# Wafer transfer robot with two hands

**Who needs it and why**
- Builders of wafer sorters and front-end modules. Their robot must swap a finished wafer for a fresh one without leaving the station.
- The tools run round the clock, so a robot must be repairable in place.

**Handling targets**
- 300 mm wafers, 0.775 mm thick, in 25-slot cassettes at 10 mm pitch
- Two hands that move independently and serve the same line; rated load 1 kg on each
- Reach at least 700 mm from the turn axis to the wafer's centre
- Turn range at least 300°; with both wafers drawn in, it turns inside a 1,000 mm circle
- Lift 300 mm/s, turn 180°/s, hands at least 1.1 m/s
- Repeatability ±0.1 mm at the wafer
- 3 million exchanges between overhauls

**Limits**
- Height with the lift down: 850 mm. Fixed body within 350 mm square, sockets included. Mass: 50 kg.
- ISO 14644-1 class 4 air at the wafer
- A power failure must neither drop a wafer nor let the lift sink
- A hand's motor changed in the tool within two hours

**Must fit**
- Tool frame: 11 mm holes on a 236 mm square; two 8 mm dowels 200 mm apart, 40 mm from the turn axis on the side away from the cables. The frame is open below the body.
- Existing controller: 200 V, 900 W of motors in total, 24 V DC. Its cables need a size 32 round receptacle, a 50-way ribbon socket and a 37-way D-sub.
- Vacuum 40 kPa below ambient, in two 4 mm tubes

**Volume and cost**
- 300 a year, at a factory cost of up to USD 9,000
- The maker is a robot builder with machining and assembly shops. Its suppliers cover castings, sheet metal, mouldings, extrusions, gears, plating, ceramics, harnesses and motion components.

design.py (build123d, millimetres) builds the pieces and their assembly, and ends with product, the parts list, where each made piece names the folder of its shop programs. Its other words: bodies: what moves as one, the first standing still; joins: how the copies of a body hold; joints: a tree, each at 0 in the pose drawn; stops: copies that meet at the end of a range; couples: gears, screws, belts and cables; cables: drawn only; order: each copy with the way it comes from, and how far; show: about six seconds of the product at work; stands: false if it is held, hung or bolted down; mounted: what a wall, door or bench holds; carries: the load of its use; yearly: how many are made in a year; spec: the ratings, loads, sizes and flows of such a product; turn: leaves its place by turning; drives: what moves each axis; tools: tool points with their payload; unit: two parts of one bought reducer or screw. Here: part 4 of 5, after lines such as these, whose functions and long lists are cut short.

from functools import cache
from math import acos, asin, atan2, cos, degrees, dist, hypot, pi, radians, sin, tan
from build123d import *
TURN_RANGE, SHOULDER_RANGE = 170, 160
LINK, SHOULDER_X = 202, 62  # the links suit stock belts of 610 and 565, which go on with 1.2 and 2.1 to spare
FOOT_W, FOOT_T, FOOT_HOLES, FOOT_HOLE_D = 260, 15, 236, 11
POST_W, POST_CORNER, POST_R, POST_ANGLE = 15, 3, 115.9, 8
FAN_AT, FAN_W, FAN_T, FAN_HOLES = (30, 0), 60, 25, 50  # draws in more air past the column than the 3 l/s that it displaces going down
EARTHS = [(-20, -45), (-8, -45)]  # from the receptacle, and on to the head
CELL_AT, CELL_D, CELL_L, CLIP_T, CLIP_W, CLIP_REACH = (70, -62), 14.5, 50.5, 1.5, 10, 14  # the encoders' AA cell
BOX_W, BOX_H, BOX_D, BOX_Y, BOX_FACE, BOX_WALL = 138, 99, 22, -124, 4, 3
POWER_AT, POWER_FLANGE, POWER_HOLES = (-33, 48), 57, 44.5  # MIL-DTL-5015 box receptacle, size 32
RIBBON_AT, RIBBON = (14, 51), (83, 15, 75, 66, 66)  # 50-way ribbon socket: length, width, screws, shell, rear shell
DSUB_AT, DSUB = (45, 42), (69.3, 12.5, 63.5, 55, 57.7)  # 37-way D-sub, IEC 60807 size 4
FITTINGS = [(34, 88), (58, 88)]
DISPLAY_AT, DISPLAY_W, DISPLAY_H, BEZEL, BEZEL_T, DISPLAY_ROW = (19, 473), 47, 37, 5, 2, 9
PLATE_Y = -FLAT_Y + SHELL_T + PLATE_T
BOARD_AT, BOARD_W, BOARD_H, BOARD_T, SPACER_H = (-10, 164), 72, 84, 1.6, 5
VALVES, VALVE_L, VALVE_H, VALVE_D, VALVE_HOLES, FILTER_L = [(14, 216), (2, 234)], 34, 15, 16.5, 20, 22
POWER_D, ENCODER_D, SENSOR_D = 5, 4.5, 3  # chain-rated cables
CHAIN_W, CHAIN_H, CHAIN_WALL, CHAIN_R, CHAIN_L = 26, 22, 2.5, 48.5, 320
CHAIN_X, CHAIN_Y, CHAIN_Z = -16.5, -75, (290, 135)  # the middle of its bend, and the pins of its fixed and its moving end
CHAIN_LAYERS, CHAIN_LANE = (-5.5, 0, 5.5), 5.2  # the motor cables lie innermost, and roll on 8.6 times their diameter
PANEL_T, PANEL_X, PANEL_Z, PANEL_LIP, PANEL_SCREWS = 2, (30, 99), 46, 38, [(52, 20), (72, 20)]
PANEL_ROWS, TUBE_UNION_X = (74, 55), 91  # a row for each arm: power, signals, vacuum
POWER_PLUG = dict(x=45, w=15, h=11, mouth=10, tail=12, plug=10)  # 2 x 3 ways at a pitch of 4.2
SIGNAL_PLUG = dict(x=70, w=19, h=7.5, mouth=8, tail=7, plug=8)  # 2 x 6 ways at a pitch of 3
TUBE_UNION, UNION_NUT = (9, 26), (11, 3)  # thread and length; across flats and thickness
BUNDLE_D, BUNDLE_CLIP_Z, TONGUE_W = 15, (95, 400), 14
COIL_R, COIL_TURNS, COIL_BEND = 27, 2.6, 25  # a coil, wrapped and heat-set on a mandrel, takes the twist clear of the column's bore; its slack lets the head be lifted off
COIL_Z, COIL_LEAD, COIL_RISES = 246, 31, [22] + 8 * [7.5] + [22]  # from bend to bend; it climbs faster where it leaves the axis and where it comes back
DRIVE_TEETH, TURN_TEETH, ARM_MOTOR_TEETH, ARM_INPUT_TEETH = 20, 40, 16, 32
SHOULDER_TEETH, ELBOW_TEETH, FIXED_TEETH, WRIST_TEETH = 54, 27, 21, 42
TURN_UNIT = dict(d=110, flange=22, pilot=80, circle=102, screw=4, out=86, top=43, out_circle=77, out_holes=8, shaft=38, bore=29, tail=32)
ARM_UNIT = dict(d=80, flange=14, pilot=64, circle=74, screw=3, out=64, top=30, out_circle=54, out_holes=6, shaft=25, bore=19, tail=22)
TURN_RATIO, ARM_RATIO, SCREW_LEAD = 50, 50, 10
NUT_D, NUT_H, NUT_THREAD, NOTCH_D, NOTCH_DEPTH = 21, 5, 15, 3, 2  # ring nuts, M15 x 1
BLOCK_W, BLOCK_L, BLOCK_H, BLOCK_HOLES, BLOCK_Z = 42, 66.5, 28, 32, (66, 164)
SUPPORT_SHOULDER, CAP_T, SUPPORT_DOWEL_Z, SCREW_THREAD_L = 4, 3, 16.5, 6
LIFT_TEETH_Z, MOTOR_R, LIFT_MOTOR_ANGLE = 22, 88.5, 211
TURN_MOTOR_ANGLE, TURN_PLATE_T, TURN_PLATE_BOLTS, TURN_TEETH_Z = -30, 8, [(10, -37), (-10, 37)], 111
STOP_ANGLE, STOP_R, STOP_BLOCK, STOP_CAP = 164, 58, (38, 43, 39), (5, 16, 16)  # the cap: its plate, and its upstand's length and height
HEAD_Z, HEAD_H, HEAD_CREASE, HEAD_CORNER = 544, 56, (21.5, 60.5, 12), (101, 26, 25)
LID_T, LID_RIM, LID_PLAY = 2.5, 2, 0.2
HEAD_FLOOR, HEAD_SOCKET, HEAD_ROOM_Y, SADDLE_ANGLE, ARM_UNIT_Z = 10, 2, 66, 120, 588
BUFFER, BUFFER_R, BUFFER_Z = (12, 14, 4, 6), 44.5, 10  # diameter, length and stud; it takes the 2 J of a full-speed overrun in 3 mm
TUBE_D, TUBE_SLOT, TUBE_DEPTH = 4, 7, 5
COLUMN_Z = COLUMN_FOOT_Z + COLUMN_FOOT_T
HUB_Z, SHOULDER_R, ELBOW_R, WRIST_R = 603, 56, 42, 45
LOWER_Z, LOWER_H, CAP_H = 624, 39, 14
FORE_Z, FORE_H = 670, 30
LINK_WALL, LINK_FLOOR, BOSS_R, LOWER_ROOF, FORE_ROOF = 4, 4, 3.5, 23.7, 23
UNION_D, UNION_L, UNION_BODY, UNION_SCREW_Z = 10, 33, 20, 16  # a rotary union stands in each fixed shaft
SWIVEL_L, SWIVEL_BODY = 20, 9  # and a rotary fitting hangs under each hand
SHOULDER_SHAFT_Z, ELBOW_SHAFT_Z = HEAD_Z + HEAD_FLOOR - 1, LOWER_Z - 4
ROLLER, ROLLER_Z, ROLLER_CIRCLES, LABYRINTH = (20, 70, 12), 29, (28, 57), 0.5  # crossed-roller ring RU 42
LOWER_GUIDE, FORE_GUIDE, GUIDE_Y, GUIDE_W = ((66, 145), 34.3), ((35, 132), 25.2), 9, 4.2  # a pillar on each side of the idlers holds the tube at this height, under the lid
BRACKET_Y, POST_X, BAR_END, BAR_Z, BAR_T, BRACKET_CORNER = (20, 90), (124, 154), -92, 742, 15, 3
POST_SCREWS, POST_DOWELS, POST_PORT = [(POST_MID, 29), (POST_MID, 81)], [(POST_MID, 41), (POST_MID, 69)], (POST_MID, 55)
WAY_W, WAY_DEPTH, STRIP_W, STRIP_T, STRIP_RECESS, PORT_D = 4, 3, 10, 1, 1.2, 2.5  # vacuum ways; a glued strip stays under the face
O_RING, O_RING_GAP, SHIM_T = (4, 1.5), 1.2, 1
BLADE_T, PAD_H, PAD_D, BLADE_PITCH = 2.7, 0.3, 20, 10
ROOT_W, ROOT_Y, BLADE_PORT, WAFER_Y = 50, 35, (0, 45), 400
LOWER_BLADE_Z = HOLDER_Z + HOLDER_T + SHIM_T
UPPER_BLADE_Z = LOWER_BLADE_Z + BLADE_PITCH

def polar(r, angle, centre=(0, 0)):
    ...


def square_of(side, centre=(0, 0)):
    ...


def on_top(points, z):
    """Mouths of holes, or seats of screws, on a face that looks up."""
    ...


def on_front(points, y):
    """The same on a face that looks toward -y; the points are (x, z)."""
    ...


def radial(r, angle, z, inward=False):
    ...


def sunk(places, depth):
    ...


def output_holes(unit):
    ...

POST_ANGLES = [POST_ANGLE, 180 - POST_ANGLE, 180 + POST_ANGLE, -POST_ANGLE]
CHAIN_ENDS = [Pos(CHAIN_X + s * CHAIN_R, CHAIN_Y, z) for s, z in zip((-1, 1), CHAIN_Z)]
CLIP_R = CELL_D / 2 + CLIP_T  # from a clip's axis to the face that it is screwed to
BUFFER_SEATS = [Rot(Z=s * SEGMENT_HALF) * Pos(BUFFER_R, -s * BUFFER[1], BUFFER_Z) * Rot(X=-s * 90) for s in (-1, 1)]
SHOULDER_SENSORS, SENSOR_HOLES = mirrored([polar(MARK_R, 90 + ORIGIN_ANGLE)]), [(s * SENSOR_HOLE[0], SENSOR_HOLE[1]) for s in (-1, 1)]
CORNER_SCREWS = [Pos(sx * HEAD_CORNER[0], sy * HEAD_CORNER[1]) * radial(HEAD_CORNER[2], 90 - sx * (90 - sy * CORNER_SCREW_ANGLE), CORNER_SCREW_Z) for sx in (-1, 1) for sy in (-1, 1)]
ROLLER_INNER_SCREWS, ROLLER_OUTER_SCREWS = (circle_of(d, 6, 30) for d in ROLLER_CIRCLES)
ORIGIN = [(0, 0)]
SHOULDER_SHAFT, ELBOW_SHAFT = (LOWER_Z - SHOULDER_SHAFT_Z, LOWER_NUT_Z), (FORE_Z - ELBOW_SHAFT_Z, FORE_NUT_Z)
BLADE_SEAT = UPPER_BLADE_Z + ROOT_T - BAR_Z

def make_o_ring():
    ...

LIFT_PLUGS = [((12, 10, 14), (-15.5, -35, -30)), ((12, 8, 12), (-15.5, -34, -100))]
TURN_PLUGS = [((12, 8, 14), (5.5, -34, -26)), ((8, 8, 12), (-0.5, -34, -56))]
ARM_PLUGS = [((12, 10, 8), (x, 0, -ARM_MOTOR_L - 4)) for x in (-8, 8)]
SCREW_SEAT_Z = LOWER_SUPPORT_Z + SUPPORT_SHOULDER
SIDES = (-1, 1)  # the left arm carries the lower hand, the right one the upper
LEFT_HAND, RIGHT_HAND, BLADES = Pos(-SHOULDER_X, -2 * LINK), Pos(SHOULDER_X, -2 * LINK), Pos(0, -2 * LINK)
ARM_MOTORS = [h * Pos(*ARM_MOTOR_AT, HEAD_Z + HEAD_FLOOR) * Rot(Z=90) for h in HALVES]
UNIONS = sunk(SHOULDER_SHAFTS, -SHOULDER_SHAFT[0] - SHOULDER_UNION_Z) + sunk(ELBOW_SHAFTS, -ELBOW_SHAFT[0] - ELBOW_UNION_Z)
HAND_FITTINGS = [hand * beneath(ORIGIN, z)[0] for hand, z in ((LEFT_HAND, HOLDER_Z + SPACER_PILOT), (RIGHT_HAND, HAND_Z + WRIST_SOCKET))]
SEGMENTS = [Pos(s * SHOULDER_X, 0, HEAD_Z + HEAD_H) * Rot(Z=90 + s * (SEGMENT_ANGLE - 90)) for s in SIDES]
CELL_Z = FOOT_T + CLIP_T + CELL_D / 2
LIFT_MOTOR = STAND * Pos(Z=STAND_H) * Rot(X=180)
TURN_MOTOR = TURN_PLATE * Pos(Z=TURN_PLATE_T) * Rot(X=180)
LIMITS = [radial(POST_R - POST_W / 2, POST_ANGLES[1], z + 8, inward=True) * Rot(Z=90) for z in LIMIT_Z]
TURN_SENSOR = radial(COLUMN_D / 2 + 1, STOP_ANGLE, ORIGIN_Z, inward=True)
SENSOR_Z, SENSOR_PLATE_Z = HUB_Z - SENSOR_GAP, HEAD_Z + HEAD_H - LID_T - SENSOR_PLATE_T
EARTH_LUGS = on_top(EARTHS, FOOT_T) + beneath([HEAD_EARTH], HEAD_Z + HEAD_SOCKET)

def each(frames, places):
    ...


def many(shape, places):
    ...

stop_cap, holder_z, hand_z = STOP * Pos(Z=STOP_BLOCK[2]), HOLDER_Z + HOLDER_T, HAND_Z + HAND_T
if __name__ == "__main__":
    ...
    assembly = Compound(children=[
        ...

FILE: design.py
        *many(make_o_ring(), sunk(each([BLADES], [Pos(*BLADE_PORT, z) for z in (LOWER_BLADE_Z, BAR_Z + BLADE_SEAT + O_RING_GAP)]) + each([RIGHT_HAND], [Pos(*POST_PORT, z) for z in (hand_z - STRIP_RECESS + STRIP_T + O_RING_GAP, BAR_Z)]), O_RING_GAP / 2)),  # O-ring
    ])


# ================================================================ cables and tubes
def cable(d, finish, *way):
    """A cable along straights between corners (body, x, y, z), bent at 3.2 d, or at the radius that follows a corner."""
    points = [Vector(*w[1:4]) for w in way]
    legs = [(b - a).normalized() for a, b in zip(points, points[1:])]
    marks = [(way[0][0], points[0], legs[0])]
    for w, p, come, go in zip(way[1:], points[1:], legs, legs[1:]):
        half, r = radians(come.get_angle(go)) / 2, w[4] if len(w) > 4 else 3.2 * d
        if half < 0.01:
            marks.append((w[0], p, come))
            continue
        middle = p + (go - come).normalized() * r * (1 / cos(half) - 1)
        marks += [(w[0], p - come * r * tan(half), come), (w[0], middle, (come + go).normalized()), (w[0], p + go * r * tan(half), go)]
    marks.append((way[-1][0], points[-1], legs[-1]))
    marks = marks[:1] + [b for a, b in zip(marks, marks[1:]) if (b[1] - a[1]).length > 0.2]
    return {"d": d, "finish": finish, "through": [[body, [round(v, 2) for v in p], [round(v, 3) for v in t]] for body, p, t in marks]}


def in_bundle(way, r, x, y):
    """The corners of a line that starts upward at (x, y) from a bundle's middle, and keeps its place in it round bends of that radius."""
    points, aside, corners = [Vector(p) for p in way], Vector(x, y), []
    legs = [(b - a).normalized() for a, b in zip(points, points[1:])]
    for p, come, go in zip(points[1:], legs, legs[1:]):
        mitre = aside - come * aside.dot(go) / (1 + come.dot(go))
        corners.append(("turn", *(p + mitre), r - aside.dot((go - come * come.dot(go)).normalized())))
        aside = mitre - go * mitre.dot(go)
    return corners


def spot(body, frame, x, y, z):
    return (body, *(frame * Pos(x, y, z)).position)


BOARD_Y = PLATE_Y + SPACER_H + BOARD_T
SOCKET_Y, EDGE_Y, BOARD_LEFT, BOARD_BOTTOM = BOARD_Y + 6, BOARD_Y + 2.5, BOARD_AT[0] - BOARD_W / 2, BOARD_AT[1] - BOARD_H / 2
ENCODER_SOCKETS, SENSOR_SOCKETS = ([(-27, z + 8 * k) for k in range(3)] for z in (146, 174))
LIFT_ENCODER_SOCKET, LIMIT_SOCKETS = (-41, 154), (176, 186, 196)  # the latter are heights on the board's left edge
TRUNK_SOCKETS, FAN_SOCKET, VALVE_SOCKETS, DISPLAY_SOCKET = (-26, 8), (0, 140), [(16, 191), (4, 191)], (-11, 191)
CELL_SOCKET = (6, 160)
POWER_BACK, POWER_Z = BOX_Y + 18, FOOT_T + POWER_AT[1]
ARM_MOTOR_PLUGS = [[spot("turn", m, x, 0, z - 4) for _, (x, _, z) in ARM_PLUGS] for m in ARM_MOTORS]
LANES = [CHAIN_Y + CHAIN_LANE * (1.5 - k) for k in range(4)]  # left arm, right arm, turn axis; earth and tubes
RISERS = [(-18, 211), (-24, 208), (-30, 205)]  # where each layer leaves the service plate for the chain
BEND_Z = (sum(CHAIN_Z) + CHAIN_L - pi * CHAIN_R) / 2
COIL_STEP = 360 * COIL_TURNS / len(COIL_RISES)
COIL = [(*polar(COIL_R / cos(radians(COIL_STEP / 2)), COIL_STEP * k), COIL_Z + sum(COIL_RISES[:k])) for k in range(len(COIL_RISES) + 1)]
BUNDLE = [(0, 0, BUNDLE_CLIP_Z[0]), (0, 0, COIL_Z - COIL_LEAD), *COIL, (0, 0, COIL[-1][2] + COIL_LEAD), (0, 0, BUNDLE_CLIP_Z[1])]
UNION_ENDS = dict(x=TUBE_UNION_X, mouth=(TUBE_UNION[1] - PANEL_T) / 2, tail=(TUBE_UNION[1] - PANEL_T) / 2, plug=0)
# Each kind of line: its connector, and how far beside the middle of it; where it turns toward it, and the far corner of its loop behind the panel;
# for each arm, its angle in the bundle (the earth lies in the middle), and the heights between which it crosses the column to its end
LINES = {
    "power": dict(d=POWER_D, finish="black rubber", port=(POWER_PLUG, 2), turn=-45, loop=(22, 21), angles=(0, 299.5), cross=((423, 458), (412, 456))),
    "encoder": dict(d=ENCODER_D, finish="grey plastic", port=(SIGNAL_PLUG, -4), turn=-36, loop=(14, 29), angles=(55, 244), cross=((418, 454), (412, 440))),
    "sensor": dict(d=SENSOR_D, finish="grey plastic", port=(SIGNAL_PLUG, 4), turn=-35, loop=(10, 35), angles=(93, 206), cross=((422, 470), (456, 463))),
    "tube": dict(d=TUBE_D, finish="blue plastic", port=(UNION_ENDS, 0), turn=-45, loop=(-12, 40), angles=(128, 171), cross=((446, 450), (436, 460))),
    "earth": dict(d=3, finish="green plastic", port=(POWER_PLUG, -4.5), turn=-42, loop=(24, 17), angles=None, cross=(None, (432, 457))),
}
TURN_LINE_Z, EARTH_Z, EARTH_LOOP = (38, 43, 56), 63, (8, -69)  # under the carriage, the turn axis's power and encoder lines pass below the others, and the earth between the rows


def chain_bend(r, y):
    """As it lies with the lift down; it rolls up by half the lift's travel, to 14 under the top ring."""
    return [("base", CHAIN_X + s * r, y, BEND_Z + r, r) for s in (-1, 1)]


def through_chain(layer, lane):
    """Up the chain's fixed leg, over its bend, and down to its moving end."""
    r, y = CHAIN_R + CHAIN_LAYERS[layer], LANES[lane]
    return chain_bend(r, y) + [("carriage", CHAIN_X + r, y, CHAIN_Z[1])]


def up_to_chain(layer, lane):
    (x, z), y = RISERS[layer], LANES[lane]
    return [("base", x, y, z), ("base", CHAIN_X - CHAIN_R - CHAIN_LAYERS[layer], y, z + 30)] + through_chain(layer, lane)


def out_of_chain(layer, lane, z):
    return ("carriage", CHAIN_X + CHAIN_R + CHAIN_LAYERS[layer], LANES[lane], z)


def to_panel(kind, k):
    """Into the plug in the left (0) or right (1) arm's row."""
    size, aside = LINES[kind]["port"]
    return [("carriage", size["x"] + aside, y, PANEL_ROWS[k]) for y in (LINES[kind]["turn"], -CLIP_R - PANEL_T - size["mouth"] - size["plug"])]


def up_the_column(kind, k, to, *rest):
    """From the panel's socket through the lower clip, the sleeve, the coil and the upper clip; then across to the place (x, y), and on."""
    line, row = LINES[kind], PANEL_ROWS[k]
    (size, aside), loop, (leave, arrive) = line["port"], line["loop"], line["cross"][k]
    x, (at, z) = size["x"] + aside, (polar((BUNDLE_D - line["d"]) / 2, line["angles"][k]), row) if line["angles"] else ((0, 0), EARTH_Z)
    coil = in_bundle(BUNDLE, COIL_BEND, *at)
    return cable(line["d"], line["finish"], ("carriage", x, size["tail"] - CLIP_R, row), ("carriage", x, loop[1], row), ("carriage", *loop, z), ("carriage", *at, z), ("carriage", *at, COLUMN_Z),
                 *coil, (*coil[-1][:3], leave), ("turn", *to, arrive), *rest)


def to_turn_axis(layer):
    """The turn axis's lines run unbroken from the chain to its motor's plugs and its sensor."""
    if layer < 2:
        x, y, z = TURN_PLUGS[layer][1]
        rise, end = (spot("carriage", TURN_MOTOR, x, y - out, z) for out in (21, 4))
    else:
        rise, end = (spot("carriage", TURN_SENSOR, 0, 0, -back) for back in (44, 22))
    return [out_of_chain(layer, 2, TURN_LINE_Z[layer]), (*rise[:3], TURN_LINE_Z[layer]), rise, end]


def axis_feeds(k):
    """Power, encoder and origin sensor of the left arm (0) or the right one (1) as far as the panel, or of the turn axis (2)."""
    x, z = RISERS[0][0], POWER_Z + 8 * (k - 1)
    starts = [[("base", x, POWER_BACK, z), ("base", x, LANES[k], z)]] + [
        [("base", at[0], SOCKET_Y, at[1]), ("base", RISERS[layer][0], LANES[k], at[1])] for layer, at in ((1, ENCODER_SOCKETS[k]), (2, SENSOR_SOCKETS[k]))]
    return [cable(LINES[kind]["d"], LINES[kind]["finish"], *starts[layer], *up_to_chain(layer, k), *(to_turn_axis(layer) if k == 2 else [out_of_chain(layer, k, PANEL_ROWS[k]), *to_panel(kind, k)]))
            for layer, kind in enumerate(("power", "encoder", "sensor"))]


def arm_lines(k):
    """The left (0) or right (1) arm's lines, from the panel to its motor, its sensor and its shoulder's union."""
    (encoder, power), sensor, hole, s, low = ARM_MOTOR_PLUGS[k], SHOULDER_SENSORS[k], SENSOR_HOLES[k], SIDES[k], SHOULDER_SHAFT_Z - 2.7
    return [
        up_the_column("power", k, power[1:3], power), up_the_column("encoder", k, encoder[1:3], encoder),
        up_the_column("sensor", k, hole, ("turn", *hole, HEAD_Z + HEAD_FLOOR + 3), ("turn", *sensor, SENSOR_Z - 27), ("turn", *sensor, SENSOR_Z - 22)),
        up_the_column("tube", k, (s * 30, 0), ("turn", s * 30, 0, low), ("turn", s * SHOULDER_X, 0, low), spot("turn", UNIONS[k], 0, 0, 2)),
    ]


def arm_tubes(k):
    """An arm's vacuum: to the panel, from the shoulder's union to the elbow's, and on to the hand's rotary fitting. No tube in the arm bends or twists as it moves."""
    s, name = SIDES[k], ("left", "right")[k]
    x, lower, fore, shoulder, elbow = s * SHOULDER_X, name + " lower link", name + " forearm", UNIONS[k], UNIONS[2 + k]
    (valve_x, valve_z), y, layer = VALVES[k], PLATE_Y + VALVE_D / 2, 2 - k
    leg = CHAIN_X - CHAIN_R - CHAIN_LAYERS[layer]
    high, sole = ELBOW_SHAFT_Z - 2.7, FORE_Z + LID_T + GUIDE_W / 2
    lower_z, fore_z = LOWER_Z + LOWER_GUIDE[1], FORE_Z + FORE_GUIDE[1]
    return [cable(TUBE_D, "blue plastic", *way) for way in (
        [("base", valve_x - VALVE_L / 2 - FILTER_L, y, valve_z), ("base", leg + 17, y, valve_z), ("base", leg, LANES[3], valve_z + 4), *through_chain(layer, 3), out_of_chain(layer, 3, PANEL_ROWS[k]), *to_panel("tube", k)],
        [spot(lower, shoulder, 0, 0, UNION_L - 2), (lower, x, 0, lower_z), (lower, x, 47 - LINK, lower_z), (lower, x, 25 - LINK, high), (lower, x, -LINK, high), spot(lower, elbow, 0, 0, 2)],
        [spot(fore, elbow, 0, 0, UNION_L - 2), (fore, x, -LINK, fore_z), (fore, x, 58 - 2 * LINK, fore_z), (fore, x, 41 - 2 * LINK, sole), (fore, x, -2 * LINK, sole), spot(fore, HAND_FITTINGS[k], 0, 0, SWIVEL_L - 2)],
    )]


def service_lines(k):
    """Vacuum from the connector box to a valve, on to its switch, and the valve's lead."""
    (x, z), (valve_x, valve_z), (plug_x, plug_z) = FITTINGS[k], VALVES[k], VALVE_SOCKETS[k]
    rise, y, gauge = 50 + 8 * k, PLATE_Y + 6, (26, 12)[k]
    return [
        cable(TUBE_D, "blue plastic", ("base", x, BOX_Y + 10, FOOT_T + z), ("base", x, -94, FOOT_T + z), ("base", x, -94, 150), ("base", rise, y + 6, 190), ("base", rise, y + 6, valve_z),
              ("base", valve_x + VALVE_L / 2, y + 6, valve_z)),
        cable(TUBE_D, "blue plastic", ("base", gauge, y, valve_z + VALVE_H / 2), ("base", gauge, y, 400), ("base", gauge + 8 * (1 - 2 * k), y, 430), ("base", gauge + 8 * (1 - 2 * k), y, DISPLAY_AT[1] - DISPLAY_H / 2)),
        cable(2, "red plastic", ("base", plug_x, SOCKET_Y, plug_z), ("base", plug_x, -89, plug_z), ("base", plug_x, -85, valve_z - 12), ("base", valve_x, -85, valve_z), ("base", valve_x, PLATE_Y + VALVE_D, valve_z)),
    ]


def limit_cable(k):
    z, at = LIMIT_SOCKETS[k], LIMITS[k]
    end, out = spot("base", at, 4, 7, 3.7), spot("base", at, 22, 7, 3.7 + 3.5 * (k == 1))
    return cable(SENSOR_D, "grey plastic", ("base", BOARD_LEFT, EDGE_Y, z), ("base", -60, EDGE_Y, z), ("base", -98, -55, z + 18), (*out[:3], z + 18), out, end)


def fan_lead(finish, aside):
    x, z, low = FAN_SOCKET[0] + aside, FAN_SOCKET[1], FOOT_T + 5
    return cable(1.5, finish, ("base", x, SOCKET_Y, z), ("base", x, -86, z), ("base", x, -86, low), ("base", FAN_AT[0] - 10 + aside, FAN_AT[1] - FAN_W / 2, low))


def cell_lead(finish, aside):
    x, z, y, end = CELL_SOCKET[0] + aside, CELL_SOCKET[1], CELL_AT[1] - 2 * aside, CELL_AT[0] - CELL_L / 2
    return cable(1.5, finish, ("base", x, SOCKET_Y, z), ("base", x, -86, z), ("base", x, -86, CELL_Z), ("base", end - 15, y, CELL_Z), ("base", end, y, CELL_Z))


LIFT_POWER, LIFT_ENCODER = (spot("base", LIFT_MOTOR, x, y + out, z + down) for (_, (x, y, z)), out, down in zip(LIFT_PLUGS, (0, -4), (7, 0)))


# Supply, all from the controller, which holds the breaker, the four amplifiers with their overload trips, the safety relay and the stop button's input:
#   200 V three-phase for each motor (lift 2.6 A, 8 peak; turn 1.6, 5; arms 1.6, 5.6), 24 V 0.3 A for the lift's brake, and earth: the round receptacle, 13 A a pin
#   5 V 0.4 A and the serial lines of the four encoders: the ribbon socket, by the board
#   3.6 V 0.3 mA, which keeps their counts for a year without power: the cell on the foot, by the board's second fuse and a diode; its plug fits no other socket
#   24 V 0.5 A for two valves, six sensors, the vacuum switches and the fan: the D-sub, by the board's fuse
# Under the carriage each arm has a power plug (three phases, earth, screen; the right one the head's earth too), a signal plug (encoder 6, screen, sensor 3) and a tube union.
# The stop button opens the safety relay: the motors lose power and the brake closes. A valve is powered only to let go, so no wafer drops when the power fails.
# Foot and head have earth leads of their own; they and the posts are nickel-plated, so that shells and box are earthed metal to metal.
CABLES = [
    cable(CHAIN_H, "black plastic", ("base", *CHAIN_ENDS[0].position), *chain_bend(CHAIN_R, CHAIN_Y), ("carriage", *CHAIN_ENDS[1].position)),
    *axis_feeds(0), *axis_feeds(1), *axis_feeds(2), *arm_lines(0), *arm_lines(1), *arm_tubes(0), *arm_tubes(1), *service_lines(0), *service_lines(1), *map(limit_cable, range(3)),
    cable(6, "black rubber", ("base", LIFT_POWER[1], POWER_BACK, POWER_Z - 8), (*LIFT_POWER[:3], POWER_Z - 8), LIFT_POWER),  # lift motor and brake
    cable(ENCODER_D, "grey plastic", ("base", LIFT_ENCODER_SOCKET[0], SOCKET_Y, LIFT_ENCODER_SOCKET[1]), LIFT_ENCODER),
    cable(6, "grey plastic", ("base", RIBBON_AT[0], BOX_Y + 10, 40), ("base", RIBBON_AT[0], -93, 40), ("base", RIBBON_AT[0], -93, 70), ("base", TRUNK_SOCKETS[0], EDGE_Y + 2, 104), ("base", TRUNK_SOCKETS[0], EDGE_Y + 2, BOARD_BOTTOM)),
    cable(6, "grey plastic", ("base", DSUB_AT[0], BOX_Y + 10, 40), ("base", DSUB_AT[0], -93, 40), ("base", DSUB_AT[0], -93, 70), ("base", TRUNK_SOCKETS[1], EDGE_Y + 2, 104), ("base", TRUNK_SOCKETS[1], EDGE_Y + 2, BOARD_BOTTOM)),
    cable(3, "grey plastic", ("base", DISPLAY_SOCKET[0], SOCKET_Y, DISPLAY_SOCKET[1]), ("base", DISPLAY_SOCKET[0], -86, DISPLAY_SOCKET[1]), ("base", 1, -88, 208), ("base", 1, -88, 255), ("base", -2, -98, 290),
          ("base", -2, -98, DISPLAY_AT[1] - DISPLAY_H / 2)),
    fan_lead("red plastic", 1), fan_lead("black plastic", -1), cell_lead("red plastic", 1), cell_lead("black plastic", -1),
    cable(3, "green plastic", ("base", -28, POWER_BACK, POWER_Z - 14), ("base", -28, -85, POWER_Z - 14), spot("base", EARTH_LUGS[0], 0, -29, 2), spot("base", EARTH_LUGS[0], 0, -14, 2)),
    cable(3, "green plastic", spot("base", EARTH_LUGS[1], 0, -14, 2), ("base", EARTHS[1][0], LANES[3], FOOT_T + 2), ("base", EARTHS[1][0], LANES[3], 100), ("base", RISERS[0][0], LANES[3], 130), *up_to_chain(0, 3),
          out_of_chain(0, 3, EARTH_Z), ("carriage", *EARTH_LOOP, EARTH_Z), *to_panel("earth", 1)),
    up_the_column("earth", 1, spot("turn", EARTH_LUGS[2], 0, -24, 2)[1:3], spot("turn", EARTH_LUGS[2], 0, -24, 2), spot("turn", EARTH_LUGS[2], 0, -14, 2)),
]


# ================================================================ bodies and order of assembly
UP, DOWN, FRONT, BACK = [0, 0, 1], [0, 0, -1], [0, -1, 0], [0, 1, 0]
BODIES = {"base": []}


def n(name, count=1, first=1):
    return [f"{name}-{k}" for k in range(first, first + count)]


def put(body, copies, way=UP, travel=70):
    BODIES.setdefault(body, []).extend(copies)
    return {"put": copies, "from": way, "travel": travel}


def unit(*parts, way=UP, travel=70):
    """The parts (body, copy) of one bought unit go in together."""
    for body, copy in parts:
        BODIES.setdefault(body, []).append(copy)
    return {"put": [copy for _, copy in parts], "from": way, "travel": travel}


def slid(step, *path):
    """The step, made in straight moves, which are given from its place outward."""
    return {"put": step["put"], "path": list(path)}


def belt(body, copy):
    BODIES[body].append(copy)
    return {"put": [copy], "in_place": "threaded"}


def group(name, *steps, way=UP, travel=150):
    return [{"group": name, "steps": list(steps)}, {"put": ["@" + name], "from": way, "travel": travel}]


def toward(angle):
    return [*polar(1, angle), 0]


def union(body, turning, k, way):
    """Goes into a fixed shaft, whose set screw enters that way."""
    return [unit((body, f"Rotary union-{k}"), (turning, f"Union spindle-{k}")), put(body, n("Union screw", 1, k), way, 20)]


def bundle_clip(body, k):
    return [put(body, n("Bundle clip", 1, k), BACK, 20), put(body, n("Bundle clip screw", 1, k), BACK, 20), put(body, n("Bundle clip nut", 1, k), FRONT, 20)]


def head_motor(k):
    side, mine = ("left", "right")[k], lambda name, count=1: n(name, count, k * count + 1)
    return [
        put("turn", mine("Arm motor plate")), put("turn", mine("Arm plate washer", 2)), put("turn", mine("Arm plate screw", 2)),
        *group(side + " arm motor", unit(("turn", *mine("Arm motor")), (side + " rotor", *mine("Arm rotor"))), put(side + " rotor", mine("Arm motor pulley")),
               put(side + " rotor", mine("Small set screw"), toward((270, 90)[k]), 20), way=DOWN),
        put("turn", mine("Arm motor screw", 2), DOWN, 100),
        *group(side + " shoulder shaft", put("turn", mine("Shoulder shaft")), *union("turn", side + " lower link", k + 1, (FRONT, BACK)[k])), put("turn", mine("Shoulder shaft screw", 4)),
    ]


def head_reducer(k):
    side, mine = ("left", "right")[k], lambda name, count=1: n(name, count, k * count + 1)
    return [
        put("turn", mine("Arm drive belt"), UP, 100),
        *group(side + " arm reducer", unit(("turn", *mine("Arm reducer")), (side + " lower link", *mine("Arm flexspline output")), (side + " input", *mine("Arm wave generator"))),
               put(side + " input", mine("Arm input pulley"), DOWN), put(side + " input", n("Small set screw", 1, 3 + k), toward((180, 0)[k]), 20)),
        put("turn", mine("Arm reducer screw", 6)),
    ]


def shoulder_stop(k):
    buffers = [put("turn", n("Buffer", 1, 2 * k + j + 1), list((SEGMENTS[k] * at).z_axis.direction), 15) for j, at in enumerate(BUFFER_SEATS)]
    return group(f"shoulder stop {k + 1}", put("turn", n("Stop segment", 1, k + 1)), *buffers)


def hub(k):
    lower = ("left", "right")[k] + " lower link"
    return group(f"hub {k + 1}", put(lower, n("Shoulder hub", 1, k + 1)), put(lower, n("Origin mark", 1, 2 + k), DOWN), put(lower, n("Link dowel", 1, k + 1)))


def shoulder_sensor(k):
    bench, fitted = group(f"shoulder sensor {k + 1}", put("turn", n("Sensor plate", 1, k + 1)), put("turn", n("Origin sensor", 1, k + 1)), put("turn", n("Sensor nut", 1, k + 1), DOWN))
    return [bench, slid(fitted, [-25 * SIDES[k], 0, 0], [0, 0, 150])]


def tensioners(body, link):
    steps = []
    for k in (2 * link - 1, 2 * link):
        steps += group(f"tensioner {k}", put(body, n("Eccentric", 1, k)), put(body, n("Idler bearing", 1, 2 * k - 1)), put(body, n("Idler bearing", 1, 2 * k)), travel=70)
    return steps + [put(body, n("Eccentric screw", 2, 2 * link - 1))]


def arm(k):
    side, mine = ("left", "right")[k], lambda name, count=1: n(name, count, k * count + 1)
    lower, fore, hand = side + " lower link", side + " forearm", side + " hand"
    outer, inner = mine("Wrist bearing outer", 2), mine("Wrist bearing inner", 2)
    return [
        unit((lower, *mine("Hub bearing outer")), ("turn", *mine("Hub bearing inner"))), put(lower, mine("Lower link")), put(lower, mine("Shoulder screw", 6)),
        put("turn", mine("Taper key"), toward((180, 0)[k]), 10), put("turn", mine("Shoulder pulley")), put("turn", mine("Ring nut")), belt(lower, *mine("Lower belt")),
        *group(side + " elbow bearing", unit((lower, *mine("Elbow bearing outer")), (fore, *mine("Elbow bearing inner"))), put(fore, mine("Elbow pulley"), DOWN), put(fore, mine("Elbow pulley screw", 6), DOWN)),
        put(lower, mine("Elbow bearing screw", 6)),  # the elbow pulley has come down into the slack belt, its flange on top
        *group(side + " elbow cap", put(lower, mine("Elbow cap")), put(lower, n("Shaft dowel", 2, 5 + 2 * k) + n("Link dowel", 1, 3 + k)), put(lower, mine("Elbow shaft")), put(lower, mine("Elbow shaft screw", 4)),
               *union(lower, fore, k + 3, toward(180)), way=DOWN, travel=90),
        put(lower, mine("Elbow cap screw", 4), DOWN), *tensioners(lower, k + 1), put(lower, mine("Lower lid")), put(lower, mine("Lower lid screw", 7)), put(fore, mine("Elbow disc")),
        *group(fore, put(fore, mine("Forearm")), put(fore, mine("Snap ring")), unit((fore, outer[0]), (hand, inner[0]), way=DOWN), unit((fore, outer[1]), (hand, inner[1])),
               *group(side + " wrist shaft", put(hand, mine("Wrist shaft")), put(hand, mine("Wrist dowel"), DOWN), put(hand, n(("Spacer dowel", "Hand dowel")[k])), travel=70),
               put(hand, mine("Preload shim"), DOWN), put(hand, mine("Wrist pulley"), DOWN), put(hand, mine("Wrist screw", 6))),
        put(fore, mine("Elbow screw", 6)), put(lower, n("Taper key", 1, 3 + k), BACK, 8), put(lower, mine("Fixed pulley")), put(lower, n("Ring nut", 1, 3 + k)),
        belt(fore, *mine("Forearm belt")), *tensioners(fore, k + 3), put(fore, mine("Forearm lid")), put(fore, mine("Forearm lid screw", 7)),
    ]


def wrist_lid(k):
    """Goes on after the hand, once the tube is pushed into the hand's fitting from below."""
    side, mine = ("left", "right")[k], lambda name, count=1: n(name, count, k * count + 1)
    fore = side + " forearm"
    return [*group(side + " wrist lid", put(fore, mine("Wrist lid")), put(fore, mine("Tube guard")), put(fore, mine("Guard screw", 2), DOWN), way=DOWN, travel=70), put(fore, mine("Wrist lid screw", 3), DOWN)]


# The screws in slots are run in loose, and tightened once their belt is on and tensioned; the ball nut's are tightened once both supports are on, with the carriage right down.
# The high-tensile screws clamp degreased faces, and get 4 N m at the turn reducer and its output, 1.8 at the arm reducers, 3.4 at the shoulders, 1.4 at the elbows and 3 at the arm motors' plates.
# The ring nuts on the tapers get 6 N m. Ring nuts, set screws and the screws of all that moves go in with thread-locking compound.
# Cables and tubes go in before the lids, and the chain's links are shut over them. In service the head lifts off the column with its arms on, and either motor then comes out downward.
ORDER = [
    put("base", n("Spine")), put("base", n("Spine dowel", 2), DOWN), put("base", n("Spine dowel", 2, 3)), put("base", n("Rail", 2), FRONT), put("base", n("Rail screw", 18), FRONT),
    put("carriage", n("Rail block", 2), UP, 500), put("carriage", n("Rail block", 2, 3), UP, 400),
    *group("carriage", put("carriage", n("Carriage")), put("carriage", n("Cheek dowel", 4), BACK), put("carriage", n("Cheek", 2), BACK), put("carriage", n("Cheek screw", 8), BACK), way=FRONT),
    put("carriage", n("Block screw", 16), FRONT, 160), put("carriage", n("Flag"), DOWN), put("carriage", n("Flag screw", 2), DOWN),
    *group("lower support", put("base", n("Lower support")), *(unit(("base", f"Thrust bearing outer-{k}"), ("screw", f"Thrust bearing inner-{k}")) for k in (1, 2)),
           put("base", n("Bearing cap")), put("base", n("Bearing cap screw", 4)), put("base", n("Support dowel", 2), BACK), way=FRONT),
    put("base", n("Support screw", 2), FRONT), unit(("screw", "Ball screw-1"), ("carriage", "Ball nut-1"), travel=520), put("carriage", n("Ball nut screw", 4)),
    put("screw", n("Ring nut", 1, 5), DOWN), put("screw", n("Drive key", 1, 2), FRONT, 20), put("screw", n("Drive pulley", 1, 2), DOWN), put("screw", n("Large set screw", 1, 2), FRONT),
    unit(("base", "End bearing outer-1"), ("screw", "End bearing inner-1")), put("base", n("Upper support")), put("base", n("Support screw", 2, 3), FRONT),
    *group("turn reducer", unit(("carriage", "Turn reducer-1"), ("turn", "Turn flexspline output-1"), ("turn input", "Turn wave generator-1")),
           put("turn input", n("Turn pulley"), DOWN), put("turn input", n("Large set screw", 1, 4), toward(0), 20)),
    put("carriage", n("Turn reducer screw", 8)),
    *group("turn motor", unit(("carriage", "Turn motor-1"), ("turn rotor", "Turn rotor-1")), put("carriage", n("Turn motor plate"), DOWN), put("carriage", n("Large motor screw", 4, 5)),
           put("turn rotor", n("Drive key", 1, 3), toward(TURN_MOTOR_ANGLE), 20), put("turn rotor", n("Drive pulley", 1, 3), DOWN), put("turn rotor", n("Large set screw", 1, 3), toward(TURN_MOTOR_ANGLE), 20)),
    put("carriage", n("Turn plate washer", 2), UP, 400), put("carriage", n("Turn plate screw", 2), UP, 400), belt("carriage", "Turn belt-1"),
    put("carriage", n("Stop block dowel", 2)),
    *group("turn stop", put("carriage", n("Stop block")), put("carriage", n("Turn stop pin")), put("carriage", n("Stop lever")), put("carriage", n("Stop pad", 2)), put("carriage", n("Stop cap")),
           put("carriage", n("Origin sensor", 1, 3), toward(STOP_ANGLE), 30), put("carriage", n("Sensor nut", 1, 3), toward(STOP_ANGLE), 20)),
    put("carriage", n("Stop block screw", 2)), put("carriage", n("Chain end", 1, 2), FRONT), put("carriage", n("Chain screw", 2, 3), toward(180), 30),
    *group("connector panel", put("carriage", n("Connector panel")), put("carriage", n("Tube union", 2), FRONT, 30), put("carriage", n("Tube union nut", 2), BACK, 30),
           *(put("carriage", [f"Carriage {kind} {half}-{k}" for half in ("socket", "plug")], FRONT, 30) for kind in ("power", "signal") for k in (1, 2)), *bundle_clip("carriage", 1), way=DOWN),
    put("carriage", n("Panel screw", 2), DOWN),
    *group("foot", put("base", n("Foot")), put("base", n("Lift bumper", 4)), put("base", n("Fan")), put("base", n("Fan screw", 4)), put("base", n("Earth lug", 2)), put("base", n("Earth screw", 2)), way=DOWN),
    put("base", n("Spine screw", 2), DOWN),
    *group("lift motor", unit(("base", "Lift motor-1"), ("lift rotor", "Lift rotor-1")), put("lift rotor", n("Drive key"), toward(LIFT_MOTOR_ANGLE), 20), put("lift rotor", n("Drive pulley"), DOWN),
           put("lift rotor", n("Large set screw"), toward(LIFT_MOTOR_ANGLE), 20), put("base", n("Motor stand"), DOWN), put("base", n("Large motor screw", 4), UP, 130), way=toward(LIFT_MOTOR_ANGLE)),
    put("base", n("Stand washer", 2), UP, 520), put("base", n("Stand screw", 2), UP, 520), belt("base", "Lift belt-1"),
    *group("column", put("turn", n("Column foot")), put("turn", n("Column dowel")), put("turn", n("Origin mark"), toward(STOP_ANGLE), 20), put("turn", n("Cable sleeve"), UP, 110),
           put("turn", n("Sleeve screw", 3)), put("turn", n("Column")), put("turn", n("Column screw", 8), DOWN), put("turn", n("Column dowel", 1, 2))),
    put("turn", n("Turn output screw", 8), UP, 400),
    *group("sensor post", put("base", n("Post", 1, 2)), put("base", n("Lift sensor", 3), toward(-POST_ANGLE), 20), put("base", n("Lift sensor screw", 3), toward(-POST_ANGLE), 20), way=toward(POST_ANGLES[1])),
    put("base", ["Post-1", "Post-3", "Post-4"], UP, 520), put("base", n("Post screw", 4), DOWN),

    *group("service plate", put("base", n("Connector box")), put("base", ["Power receptacle-1", "Encoder socket-1", "Signal socket-1", *n("Panel fitting", 2)], FRONT),
           put("base", n("Receptacle screw", 4) + n("Jack screw", 4), FRONT), put("base", n("Service plate"), BACK), put("base", n("Plate foot screw", 2), BACK),
           put("base", n("Board spacer", 4), BACK), put("base", n("Interface board"), BACK), put("base", n("Board screw", 4), BACK),
           put("base", n("Valve", 2), BACK), put("base", n("Valve screw", 4), BACK), put("base", n("Filter", 2), toward(180), 30),
           put("base", ["Vacuum display-1", *n("Display lens", 2)], BACK), put("base", n("Display screw", 2), BACK),
           put("base", n("Chain bracket"), BACK), put("base", n("Chain bracket screw", 2), FRONT), put("base", n("Chain end"), toward(180)), put("base", n("Chain screw", 2), toward(180), 30), way=FRONT),
    put("base", n("Box screw", 2), DOWN),
    *group("top ring", put("base", n("Top ring")), put("base", n("Lift bumper", 4, 5), DOWN), put("base", n("Eyebolt plug", 2))),
    put("base", n("Spine screw", 2, 3) + n("Post screw", 4, 5) + n("Plate top screw", 2)), put("base", n("Seal ring")), put("base", n("Seal ring screw", 6)),
    *group("head", put("turn", n("Head")), put("turn", n("Head stop pin", 4) + n("Shaft dowel", 4)), put("turn", n("Earth lug", 1, 3), DOWN), put("turn", n("Earth screw", 1, 3), DOWN),
           *(put("turn", n("Head corner screw", 1, k + 1), list(at.z_axis.direction), 20) for k, at in enumerate(CORNER_SCREWS)), *head_motor(0), *head_motor(1),
           put("turn", n("Hanger"), DOWN), put("turn", n("Hanger screw", 2), DOWN, 30), *bundle_clip("turn", 2), travel=200),
    *head_reducer(0), *head_reducer(1), put("turn", n("Head cover", 2)), put("turn", n("Head cover screw", 8)), *shoulder_stop(0), *shoulder_stop(1), put("turn", n("Segment screw", 4)),
    *hub(0), *hub(1), put("turn", n("Column screw", 8, 9)), *shoulder_sensor(0), *shoulder_sensor(1), put("turn", n("Sensor plate screw", 2)),
    *(slid(put("turn", n("Head hatch", 1, k + 1)), [0, 0, LID_T + 0.2], [0, 90 * s, 0]) for k, s in enumerate(SIDES)), put("turn", n("Hatch screw", 4)), *arm(0), *arm(1),
    *group("hand plate", put("right hand", n("Hand plate")), put("right hand", n("Hand strip")), unit(("right hand", "Hand fitting-2"), ("right forearm", "Fitting spindle-2"), way=DOWN)),
    put("right hand", n("Hand plate screw", 4) + n("Levelling screw", 3, 4)), put("left hand", n("Wrist spacer")),
    *group("holder", put("left hand", n("Holder")), put("left hand", n("Holder strip")), unit(("left hand", "Hand fitting-1"), ("left forearm", "Fitting spindle-1"), way=DOWN), put("left hand", n("Blade dowel", 2))),
    put("left hand", n("Holder screw", 4) + n("Levelling screw", 3)), put("left hand", n("Shim")), put("left hand", n("O-ring")), put("left hand", n("Lower blade")), put("left hand", n("Blade screw", 4)),
    *group("bracket post", put("right hand", n("Bracket post")), put("right hand", n("Bracket dowel", 2)), put("right hand", n("O-ring", 1, 3), DOWN), put("right hand", n("O-ring", 1, 4))),
    *group("bar", put("right hand", n("Upper blade")), put("right hand", n("O-ring", 1, 2)), put("right hand", n("Bar")), put("right hand", n("Blade dowel", 2, 3), DOWN),
           put("right hand", n("Blade screw", 4, 5), DOWN), put("right hand", n("Bar strip"))),
    put("right hand", n("Bracket screw", 2)), *wrist_lid(0), *wrist_lid(1),
    *group("cell", put("base", n("Cell clip")), put("base", n("Encoder cell"), toward(0)), way=toward(-45)), put("base", n("Clip screw"), UP, 30),
    put("base", n("Rear shell"), BACK, 150), put("base", n("Front shell"), FRONT, 150), put("base", n("Bezel"), FRONT),
    *(put("base", n("Shell screw", 4, 4 * k + 1), toward(a), 20) for k, a in enumerate(POST_ANGLES)), put("base", n("Shell screw", 2, 17), FRONT),
]


# ================================================================ product
def made(material, finish, *names):
    return {name: {"folder": name.lower().replace(" ", "_"), "material": material, "finish": finish} for name in names}


def standard(size, *names):
    return {name: {"bought": size, **({"finish": "stainless steel"} if size.startswith("ISO") else {})} for name in names}


def high_tensile(size, name):
    """A screw of the class that its size names; the others are of A2-70."""
    return {name: {"bought": size, "finish": "blackened steel"}}


def bought(what, finish, material, **grams):
    return {name.replace("_", " "): {"bought": what, "finish": finish, "material": material, "grams": g} for name, g in grams.items()}


def thread(male, d, pitch, places, length):
    return [{"male": male, "d": d, "pitch": pitch, "from": list(p.position), "to": list((p * Pos(Z=-length)).position)} for p in places]


def pairs(a, b, how="press"):
    return [[x, y, how] for x, y in zip(a, b if len(b) == len(a) else [y for y in b for _ in range(len(a) // len(b))])]


def hinge(name, on, moves, at, axis=UP, **more):
    return {"name": name, "type": "hinge", "on": on, "moves": moves, "at": list(at), "axis": axis, **more}


def arm_joints(k):
    side, x, axis = ("left", "right")[k], SIDES[k] * SHOULDER_X, [0, 0, SIDES[k]]
    return [
        hinge(side + " shoulder", "turn", side + " lower link", (x, 0, HUB_Z), axis, range=[0, SHOULDER_RANGE]),
        hinge(side + " elbow", side + " lower link", side + " forearm", (x, -LINK, LOWER_Z + ROLLER_Z + ROLLER[2] / 2), axis, range=[-2 * SHOULDER_RANGE, 0]),
        hinge(side + " wrist", side + " forearm", side + " hand", (x, -2 * LINK, FORE_Z + FORE_ROOF), axis, range=[0, SHOULDER_RANGE]),
        hinge(side + " input", "turn", side + " input", (x, 0, ARM_UNIT_Z), axis),
        hinge(side + " rotor", "turn", side + " rotor", ARM_MOTORS[k].position, axis),
    ]


def arm_couples(k):
    side, mine = ("left", "right")[k], lambda *names: [f"{name}-{k + 1}" for name in names]
    return [
        {"follows": side + " input", "drive": side + " shoulder", "ratio": -ARM_RATIO, "between": mine("Arm wave generator", "Arm flexspline output"), "unit": True},
        {"follows": side + " rotor", "drive": side + " input", "ratio": ARM_INPUT_TEETH / ARM_MOTOR_TEETH, "between": mine("Arm motor pulley", "Arm input pulley"), "belt": mine("Arm drive belt")[0]},
        # Each of these belts runs from a pulley that is fixed to the link before; the keys set the teeth so that the straight arm is in time
        {"follows": side + " elbow", "drive": side + " shoulder", "ratio": -SHOULDER_TEETH / ELBOW_TEETH, "between": mine("Elbow pulley", "Shoulder pulley"), "belt": mine("Lower belt")[0]},
        {"follows": side + " wrist", "drive": side + " elbow", "ratio": -FIXED_TEETH / WRIST_TEETH, "between": mine("Wrist pulley", "Fixed pulley"), "belt": mine("Forearm belt")[0]},
    ]


ALUMINIUM, SHEET, STAINLESS, STEEL = "aluminium 6061-T6", "aluminium 5052-H32", "stainless steel 304", "bearing steel 100Cr6"
PIECES = {
    **made(ALUMINIUM, "nickel", "Top ring", "Connector box", "Head", "Shoulder hub", "Lower link", "Elbow cap", "Elbow disc", "Forearm", "Wrist spacer", "Holder", "Hand plate", "Bracket post", "Bar", "Column",
           "Foot", "Post", "Arm motor plate"),
    **made(ALUMINIUM, "aluminium", "Spine", "Lower support", "Upper support", "Motor stand", "Carriage", "Cheek", "Turn motor plate", "Stop cap", "Stop segment", "Chain bracket", "Tube guard", "Column foot", "Cable sleeve",
           "Drive pulley", "Turn pulley", "Arm motor pulley", "Arm input pulley", "Shoulder pulley", "Elbow pulley", "Fixed pulley", "Wrist pulley"),
    **made(SHEET, "nickel", "Seal ring", "Head cover", "Head hatch", "Lower lid", "Forearm lid", "Wrist lid", "Holder strip", "Hand strip", "Bar strip"),
    **made(STAINLESS, "stainless steel", "Front shell", "Rear shell", "Service plate", "Connector panel", "Hanger", "Sensor plate", "Bearing cap", "Flag", "Shim", "Preload shim"),
    **made("stainless steel 303", "stainless steel", "Shoulder shaft", "Elbow shaft", "Wrist shaft", "Eccentric", "Ring nut"),
    **made("aluminium 7075-T6", "aluminium", "Stop block"), **made("alloy steel 42CrMo4", "blackened steel", "Stop lever"),
    **made("acrylic", "black plastic", "Bezel"),
    **made("FR4", "green plastic", "Interface board"),
    **standard("ISO4762 M3x6", "Display screw"), **standard("ISO4762 M3x8", "Plate foot screw", "Sleeve screw", "Flag screw"),
    **standard("ISO4762 M3x10", "Board screw", "Lift sensor screw", "Shoulder shaft screw", "Hanger screw"), **standard("ISO4762 M3x12", "Elbow shaft screw"),
    **standard("ISO4762 M3x16", "Elbow bearing screw"), **standard("ISO4762 M3x20", "Valve screw", "Elbow pulley screw"),
    **standard("ISO4762 M3x25", "Wrist screw"),
    **standard("ISO4762 M4x8", "Earth screw", "Clip screw"), **standard("ISO4762 M4x10", "Bearing cap screw", "Arm motor screw", "Panel screw"),
    **standard("ISO4762 M4x12", "Bundle clip screw"),
    **standard("ISO4762 M4x20", "Box screw", "Column screw", "Elbow cap screw", "Eccentric screw"), **standard("ISO4762 M4x25", "Segment screw"),
    **standard("ISO4762 M4x30", "Fan screw"),
    **standard("ISO4762 M5x14", "Large motor screw"), **standard("ISO4762 M5x16", "Rail screw", "Block screw"), **standard("ISO4762 M5x20", "Post screw", "Turn plate screw"),
    **standard("ISO4762 M5x40", "Bracket screw"), **standard("ISO4762 M6x55", "Stop block screw"),
    **standard("ISO4762 M6x20", "Ball nut screw", "Stand screw", "Cheek screw"), **standard("ISO4762 M6x50", "Support screw"), **standard("ISO4762 M8x20", "Spine screw"),
    **standard("ISO10642 M3x8", "Head cover screw", "Hatch screw", "Lower lid screw", "Forearm lid screw", "Wrist lid screw", "Guard screw", "Sensor plate screw"),
    **standard("ISO10642 M3x10", "Seal ring screw", "Blade screw"),
    **standard("ISO10642 M4x12", "Chain bracket screw"), **standard("ISO10642 M4x16", "Plate top screw", "Hand plate screw", "Chain screw"),
    **standard("ISO10642 M4x30", "Holder screw"),
    **high_tensile("ISO4762 M4x30 12.9", "Turn reducer screw"), **high_tensile("ISO4762 M4x20 12.9", "Turn output screw"), **high_tensile("ISO4762 M3x20 12.9", "Arm reducer screw"),
    **high_tensile("ISO10642 M4x20 12.9", "Shoulder screw"), **high_tensile("ISO10642 M3x14 12.9", "Elbow screw"), **high_tensile("ISO4762 M4x14 8.8", "Arm plate screw"),
    **standard("ISO7380 M4x8", "Shell screw", "Receptacle screw"), **standard("ISO7380 M3x6", "Head corner screw"),
    **standard("ISO4026 M3x3", "Union screw"), **standard("ISO4026 M3x5", "Small set screw"), **standard("ISO4026 M4x6", "Large set screw"), **standard("ISO4026 M4x8", "Levelling screw"), **standard("ISO4026 M8x12", "Eyebolt plug"),
    **standard("ISO7089 M4", "Arm plate washer"), **standard("ISO7089 M5", "Turn plate washer"), **standard("ISO7089 M6", "Stand washer"), **standard("ISO4035 M5x0.5", "Sensor nut"),
    **standard("ISO4032 M4", "Bundle clip nut"),
    **standard("ISO2338 3x8", "Blade dowel"), **standard("ISO2338 4x36", "Bracket dowel"), **standard("ISO2338 5x20", "Spine dowel", "Cheek dowel"),
    **standard("ISO2338 3x10", "Column dowel", "Wrist dowel", "Hand dowel"), **standard("ISO2338 3x24", "Spacer dowel"), **standard("ISO2338 4x10", "Link dowel"),
    **standard("ISO2338 5x12", "Shaft dowel"), **standard("ISO2338 5x14", "Support dowel"), **standard("ISO2338 8x24", "Stop block dowel"),
    **standard("ORING 4x1.5", "O-ring"),
    **bought("parallel key DIN 6885 A, 5 x 5 x 20", "steel", "steel C45", Drive_key=3.7), **bought("parallel key DIN 6885 A, 3 x 3 x 6", "steel", "steel C45", Taper_key=0.4),
    **bought("hardened dowel pin ISO 8734, 6 x 24", "steel", STEEL, Head_stop_pin=5.3),
    **bought("hardened dowel pin ISO 8734, 8 x 36", "steel", STEEL, Turn_stop_pin=14), **bought("hardened dowel pin ISO 8734, 5 x 12", "steel", STEEL, Origin_mark=1.8),
    **standard("BEARING 6903", "Idler bearing"), **standard("BEARING 6803", "Hub bearing inner", "Hub bearing outer"), **standard("BEARING 6002", "End bearing inner", "End bearing outer"),
    **bought("angular-contact ball bearing 7002, 15 x 32 x 9", "steel", STEEL, Thrust_bearing_inner=11, Thrust_bearing_outer=22),
    **bought("angular-contact ball bearing 71806, 30 x 42 x 7, sealed", "steel", STEEL, Wrist_bearing_inner=9, Wrist_bearing_outer=15),
    **bought("crossed-roller bearing RU 42, 20 x 70 x 12, inner ring tapped M3, sealed", "steel", STEEL, Elbow_bearing_inner=85, Elbow_bearing_outer=205),
    **bought("linear guide, size 20, rail 500 with two preloaded blocks", "steel", STEEL, Rail=1050, Rail_block=250),
    **bought("ground ball screw 20 x 10 with DIN 69051 flanged nut", "steel", STEEL, Ball_screw=1120, Ball_nut=350),
    **bought("AC servo motor 200 V 400 W, 24 V brake, 17-bit absolute encoder", "black paint", ALUMINIUM, Lift_motor=1400, Lift_rotor=300),
    **bought("AC servo motor 200 V 200 W, 17-bit absolute encoder", "black paint", ALUMINIUM, Turn_motor=620, Turn_rotor=200),
    **bought("AC servo motor 200 V 150 W, 17-bit absolute encoder", "black paint", ALUMINIUM, Arm_motor=400, Arm_rotor=100),
    **bought("hollow strain wave reducer, size 25, 50:1, crossed-roller bearing, sealed", "steel", "alloy steel 42CrMo4", Turn_reducer=750, Turn_flexspline_output=500, Turn_wave_generator=200),
    **bought("hollow strain wave reducer, size 17, 50:1, high-torque type, crossed-roller bearing, sealed", "steel", "alloy steel 42CrMo4", Arm_reducer=330, Arm_flexspline_output=260, Arm_wave_generator=90),
    **bought("toothed belt HTD 5M, polyurethane with steel cords, 400 x 15", "black rubber", "TPU", Lift_belt=29), **bought("toothed belt HTD 5M, polyurethane with steel cords, 330 x 10", "black rubber", "TPU", Turn_belt=16),
    **bought("toothed belt HTD 5M, polyurethane with steel cords, 255 x 10", "black rubber", "TPU", Arm_drive_belt=13), **bought("toothed belt HTD 5M, polyurethane with steel cords, 610 x 15", "black rubber", "TPU", Lower_belt=44),
    **bought("toothed belt HTD 5M, polyurethane with steel cords, 565 x 10", "black rubber", "TPU", Forearm_belt=27),
    **bought("vacuum end effector for 300 mm wafers, static-dissipative alumina", "#ece8d4 ceramic", "alumina", Lower_blade=475, Upper_blade=475),
    **bought("energy chain 17 x 21 inside, bend 48.5, 320 long, with shelves and end brackets", "black plastic", "PA6-GF30", Chain_end=55),  # each end counts half the chain
    **bought("latched panel connector, 6 ways at 4.2 pitch, 600 V 9 A", "white plastic", "PA6", Carriage_power_socket=4, Carriage_power_plug=3),
    **bought("latched panel connector, 12 ways at 3 pitch, 5 A", "black plastic", "PA6", Carriage_signal_socket=3, Carriage_signal_plug=2),
    **bought("push-in bulkhead union M9 x 0.75 with its nut, tube 4", "nickel", "brass C360", Tube_union=8, Tube_union_nut=1),
    **bought("jack screw M3 for D-sub sockets", "nickel", "brass C360", Jack_screw=1),
    **bought("primary lithium cell AA 3.6 V 2.4 Ah, with leads and plug", "#5a3a8c plastic", STAINLESS, Encoder_cell=19),
    **bought("urethane bumper 14 x 25, 95 Shore A, M5 stud", "#c98a2b plastic", "TPU", Lift_bumper=7), **bought("urethane bumper 12 x 14, 95 Shore A, M4 stud", "#c98a2b plastic", "TPU", Buffer=3),
    **bought("urethane block 18 x 12 x 12, 95 Shore A", "#c98a2b plastic", "TPU", Stop_pad=3),
    **bought("inductive sensor M5, range 1.5, 24 V", "stainless steel", STAINLESS, Origin_sensor=4), **bought("inductive sensor, flat, range 2.5, 24 V", "dark grey plastic", "PBT-GF30", Lift_sensor=3),
    **bought("fan 60 x 25, 24 V 2.4 W, 10 l/s", "black plastic", "PBT-GF30", Fan=65), **bought("ring terminal M4", "tin", "copper", Earth_lug=1.4),
    **bought("box receptacle MIL-DTL-5015 size 32, 19 pins, 13 A", "black paint", ALUMINIUM, Power_receptacle=95),
    **bought("ribbon connector socket, 50 ways", "#3a2a24 plastic", "PBT-GF30", Encoder_socket=25), **bought("D-sub connector socket, 37 ways", "#3a2a24 plastic", "PBT-GF30", Signal_socket=18),
    **bought("push-in bulkhead fitting M8 x 1, tube 4", "black plastic", "brass C360", Panel_fitting=7),
    **bought("rotary push-in fitting M5, tube 4, on ball bearings, for vacuum", "nickel", "brass C360", Hand_fitting=5, Fitting_spindle=3),
    **bought("rotary push-in union, tube 4, on ball bearings, for vacuum", "nickel", "brass C360", Rotary_union=9, Union_spindle=4),
    **bought("3/2 solenoid vacuum valve, normally open, 24 V 1 W", "light grey plastic", "PBT-GF30", Valve=25), **bought("vacuum filter M5, tube 4", "white plastic", "PC", Filter=4),
    **bought("two-channel vacuum switch with display, 24 V", "#8f8b78 plastic", "ABS", Vacuum_display=45), **bought("two-channel vacuum switch with display, 24 V", "#3c1412 plastic", "PC", Display_lens=1),
    **bought("spacer M3 x 5, plain", "white plastic", "PA6", Board_spacer=0.2),
    **{name: {"bought": "P-clip 14, for M4", "finish": "white plastic", "material": "PA6", "grams": 1.2, "flexible": True} for name in ("Cell clip", "Bundle clip")},
    "Snap ring": {"bought": "retaining ring for bores, without lugs, 42 x 1.75", "finish": "blackened steel", "material": "spring steel", "grams": 5.5, "flexible": True},
}
THREADS = {
    "Rail block": thread(False, 5, 0.8, on_front(square_of(BLOCK_HOLES), -BLOCK_H), 8),
    "Ball screw": thread(True, NUT_THREAD, 1, on_top(ORIGIN, SCREW_SEAT_Z + 1), SCREW_THREAD_L + 1),
    "Ring nut": thread(False, NUT_THREAD, 1, on_top(ORIGIN, NUT_H), NUT_H),
    "Shoulder shaft": thread(True, NUT_THREAD, 1, on_top(ORIGIN, sum(SHOULDER_SHAFT) + NUT_H), NUT_H),
    "Elbow shaft": thread(True, NUT_THREAD, 1, on_top(ORIGIN, sum(ELBOW_SHAFT) + NUT_H), NUT_H),
    "Turn flexspline output": thread(False, 4, 0.7, on_top(output_holes(TURN_UNIT), TURN_UNIT["top"]), 12),
    "Arm flexspline output": thread(False, 4, 0.7, on_top(output_holes(ARM_UNIT), ARM_UNIT["top"]), 12),
    "Lift bumper": thread(True, 5, 0.8, on_top(ORIGIN, 0), 7), "Jack screw": thread(True, 3, 0.5, on_top(ORIGIN, 0), 5),
    "Elbow bearing inner": thread(False, 3, 0.5, on_top(ROLLER_INNER_SCREWS, ROLLER[2]), ROLLER[2]), "Buffer": thread(True, BUFFER[2], 0.7, on_top(ORIGIN, 0), BUFFER[3]),
    "Origin sensor": thread(True, 5, 0.5, on_top(ORIGIN, 0), 22),
    "Panel fitting": thread(True, 8, 1, on_top(ORIGIN, 0), 10), "Hand fitting": thread(True, 5, 0.8, on_top(ORIGIN, 0), 4),
    "Tube union": thread(True, TUBE_UNION[0], 0.75, on_top(ORIGIN, PANEL_T), (TUBE_UNION[1] + PANEL_T) / 2), "Tube union nut": thread(False, TUBE_UNION[0], 0.75, on_top(ORIGIN, UNION_NUT[1]), UNION_NUT[1]),
    "Filter": thread(True, 5, 0.8, on_top(ORIGIN, 0), 4), "Valve": thread(False, 5, 0.8, [radial(VALVE_L / 2, 0, VALVE_D / 2)], 4.5),
}
WAFERS = [[0, WAFER_Y - 2 * LINK, z + BLADE_T + PAD_H] for z in (LOWER_BLADE_Z, UPPER_BLADE_Z)]
BLADE_COPIES = ("Lower blade-1", "Upper blade-1")
HOME, REACH = 20, SHOULDER_RANGE - 5

product = {
    "name": "Dual-arm wafer transfer robot",
    "yearly": 300,
    "pieces": {name: {**piece, **({"threads": THREADS[name]} if name in THREADS else {})} for name, piece in PIECES.items()},
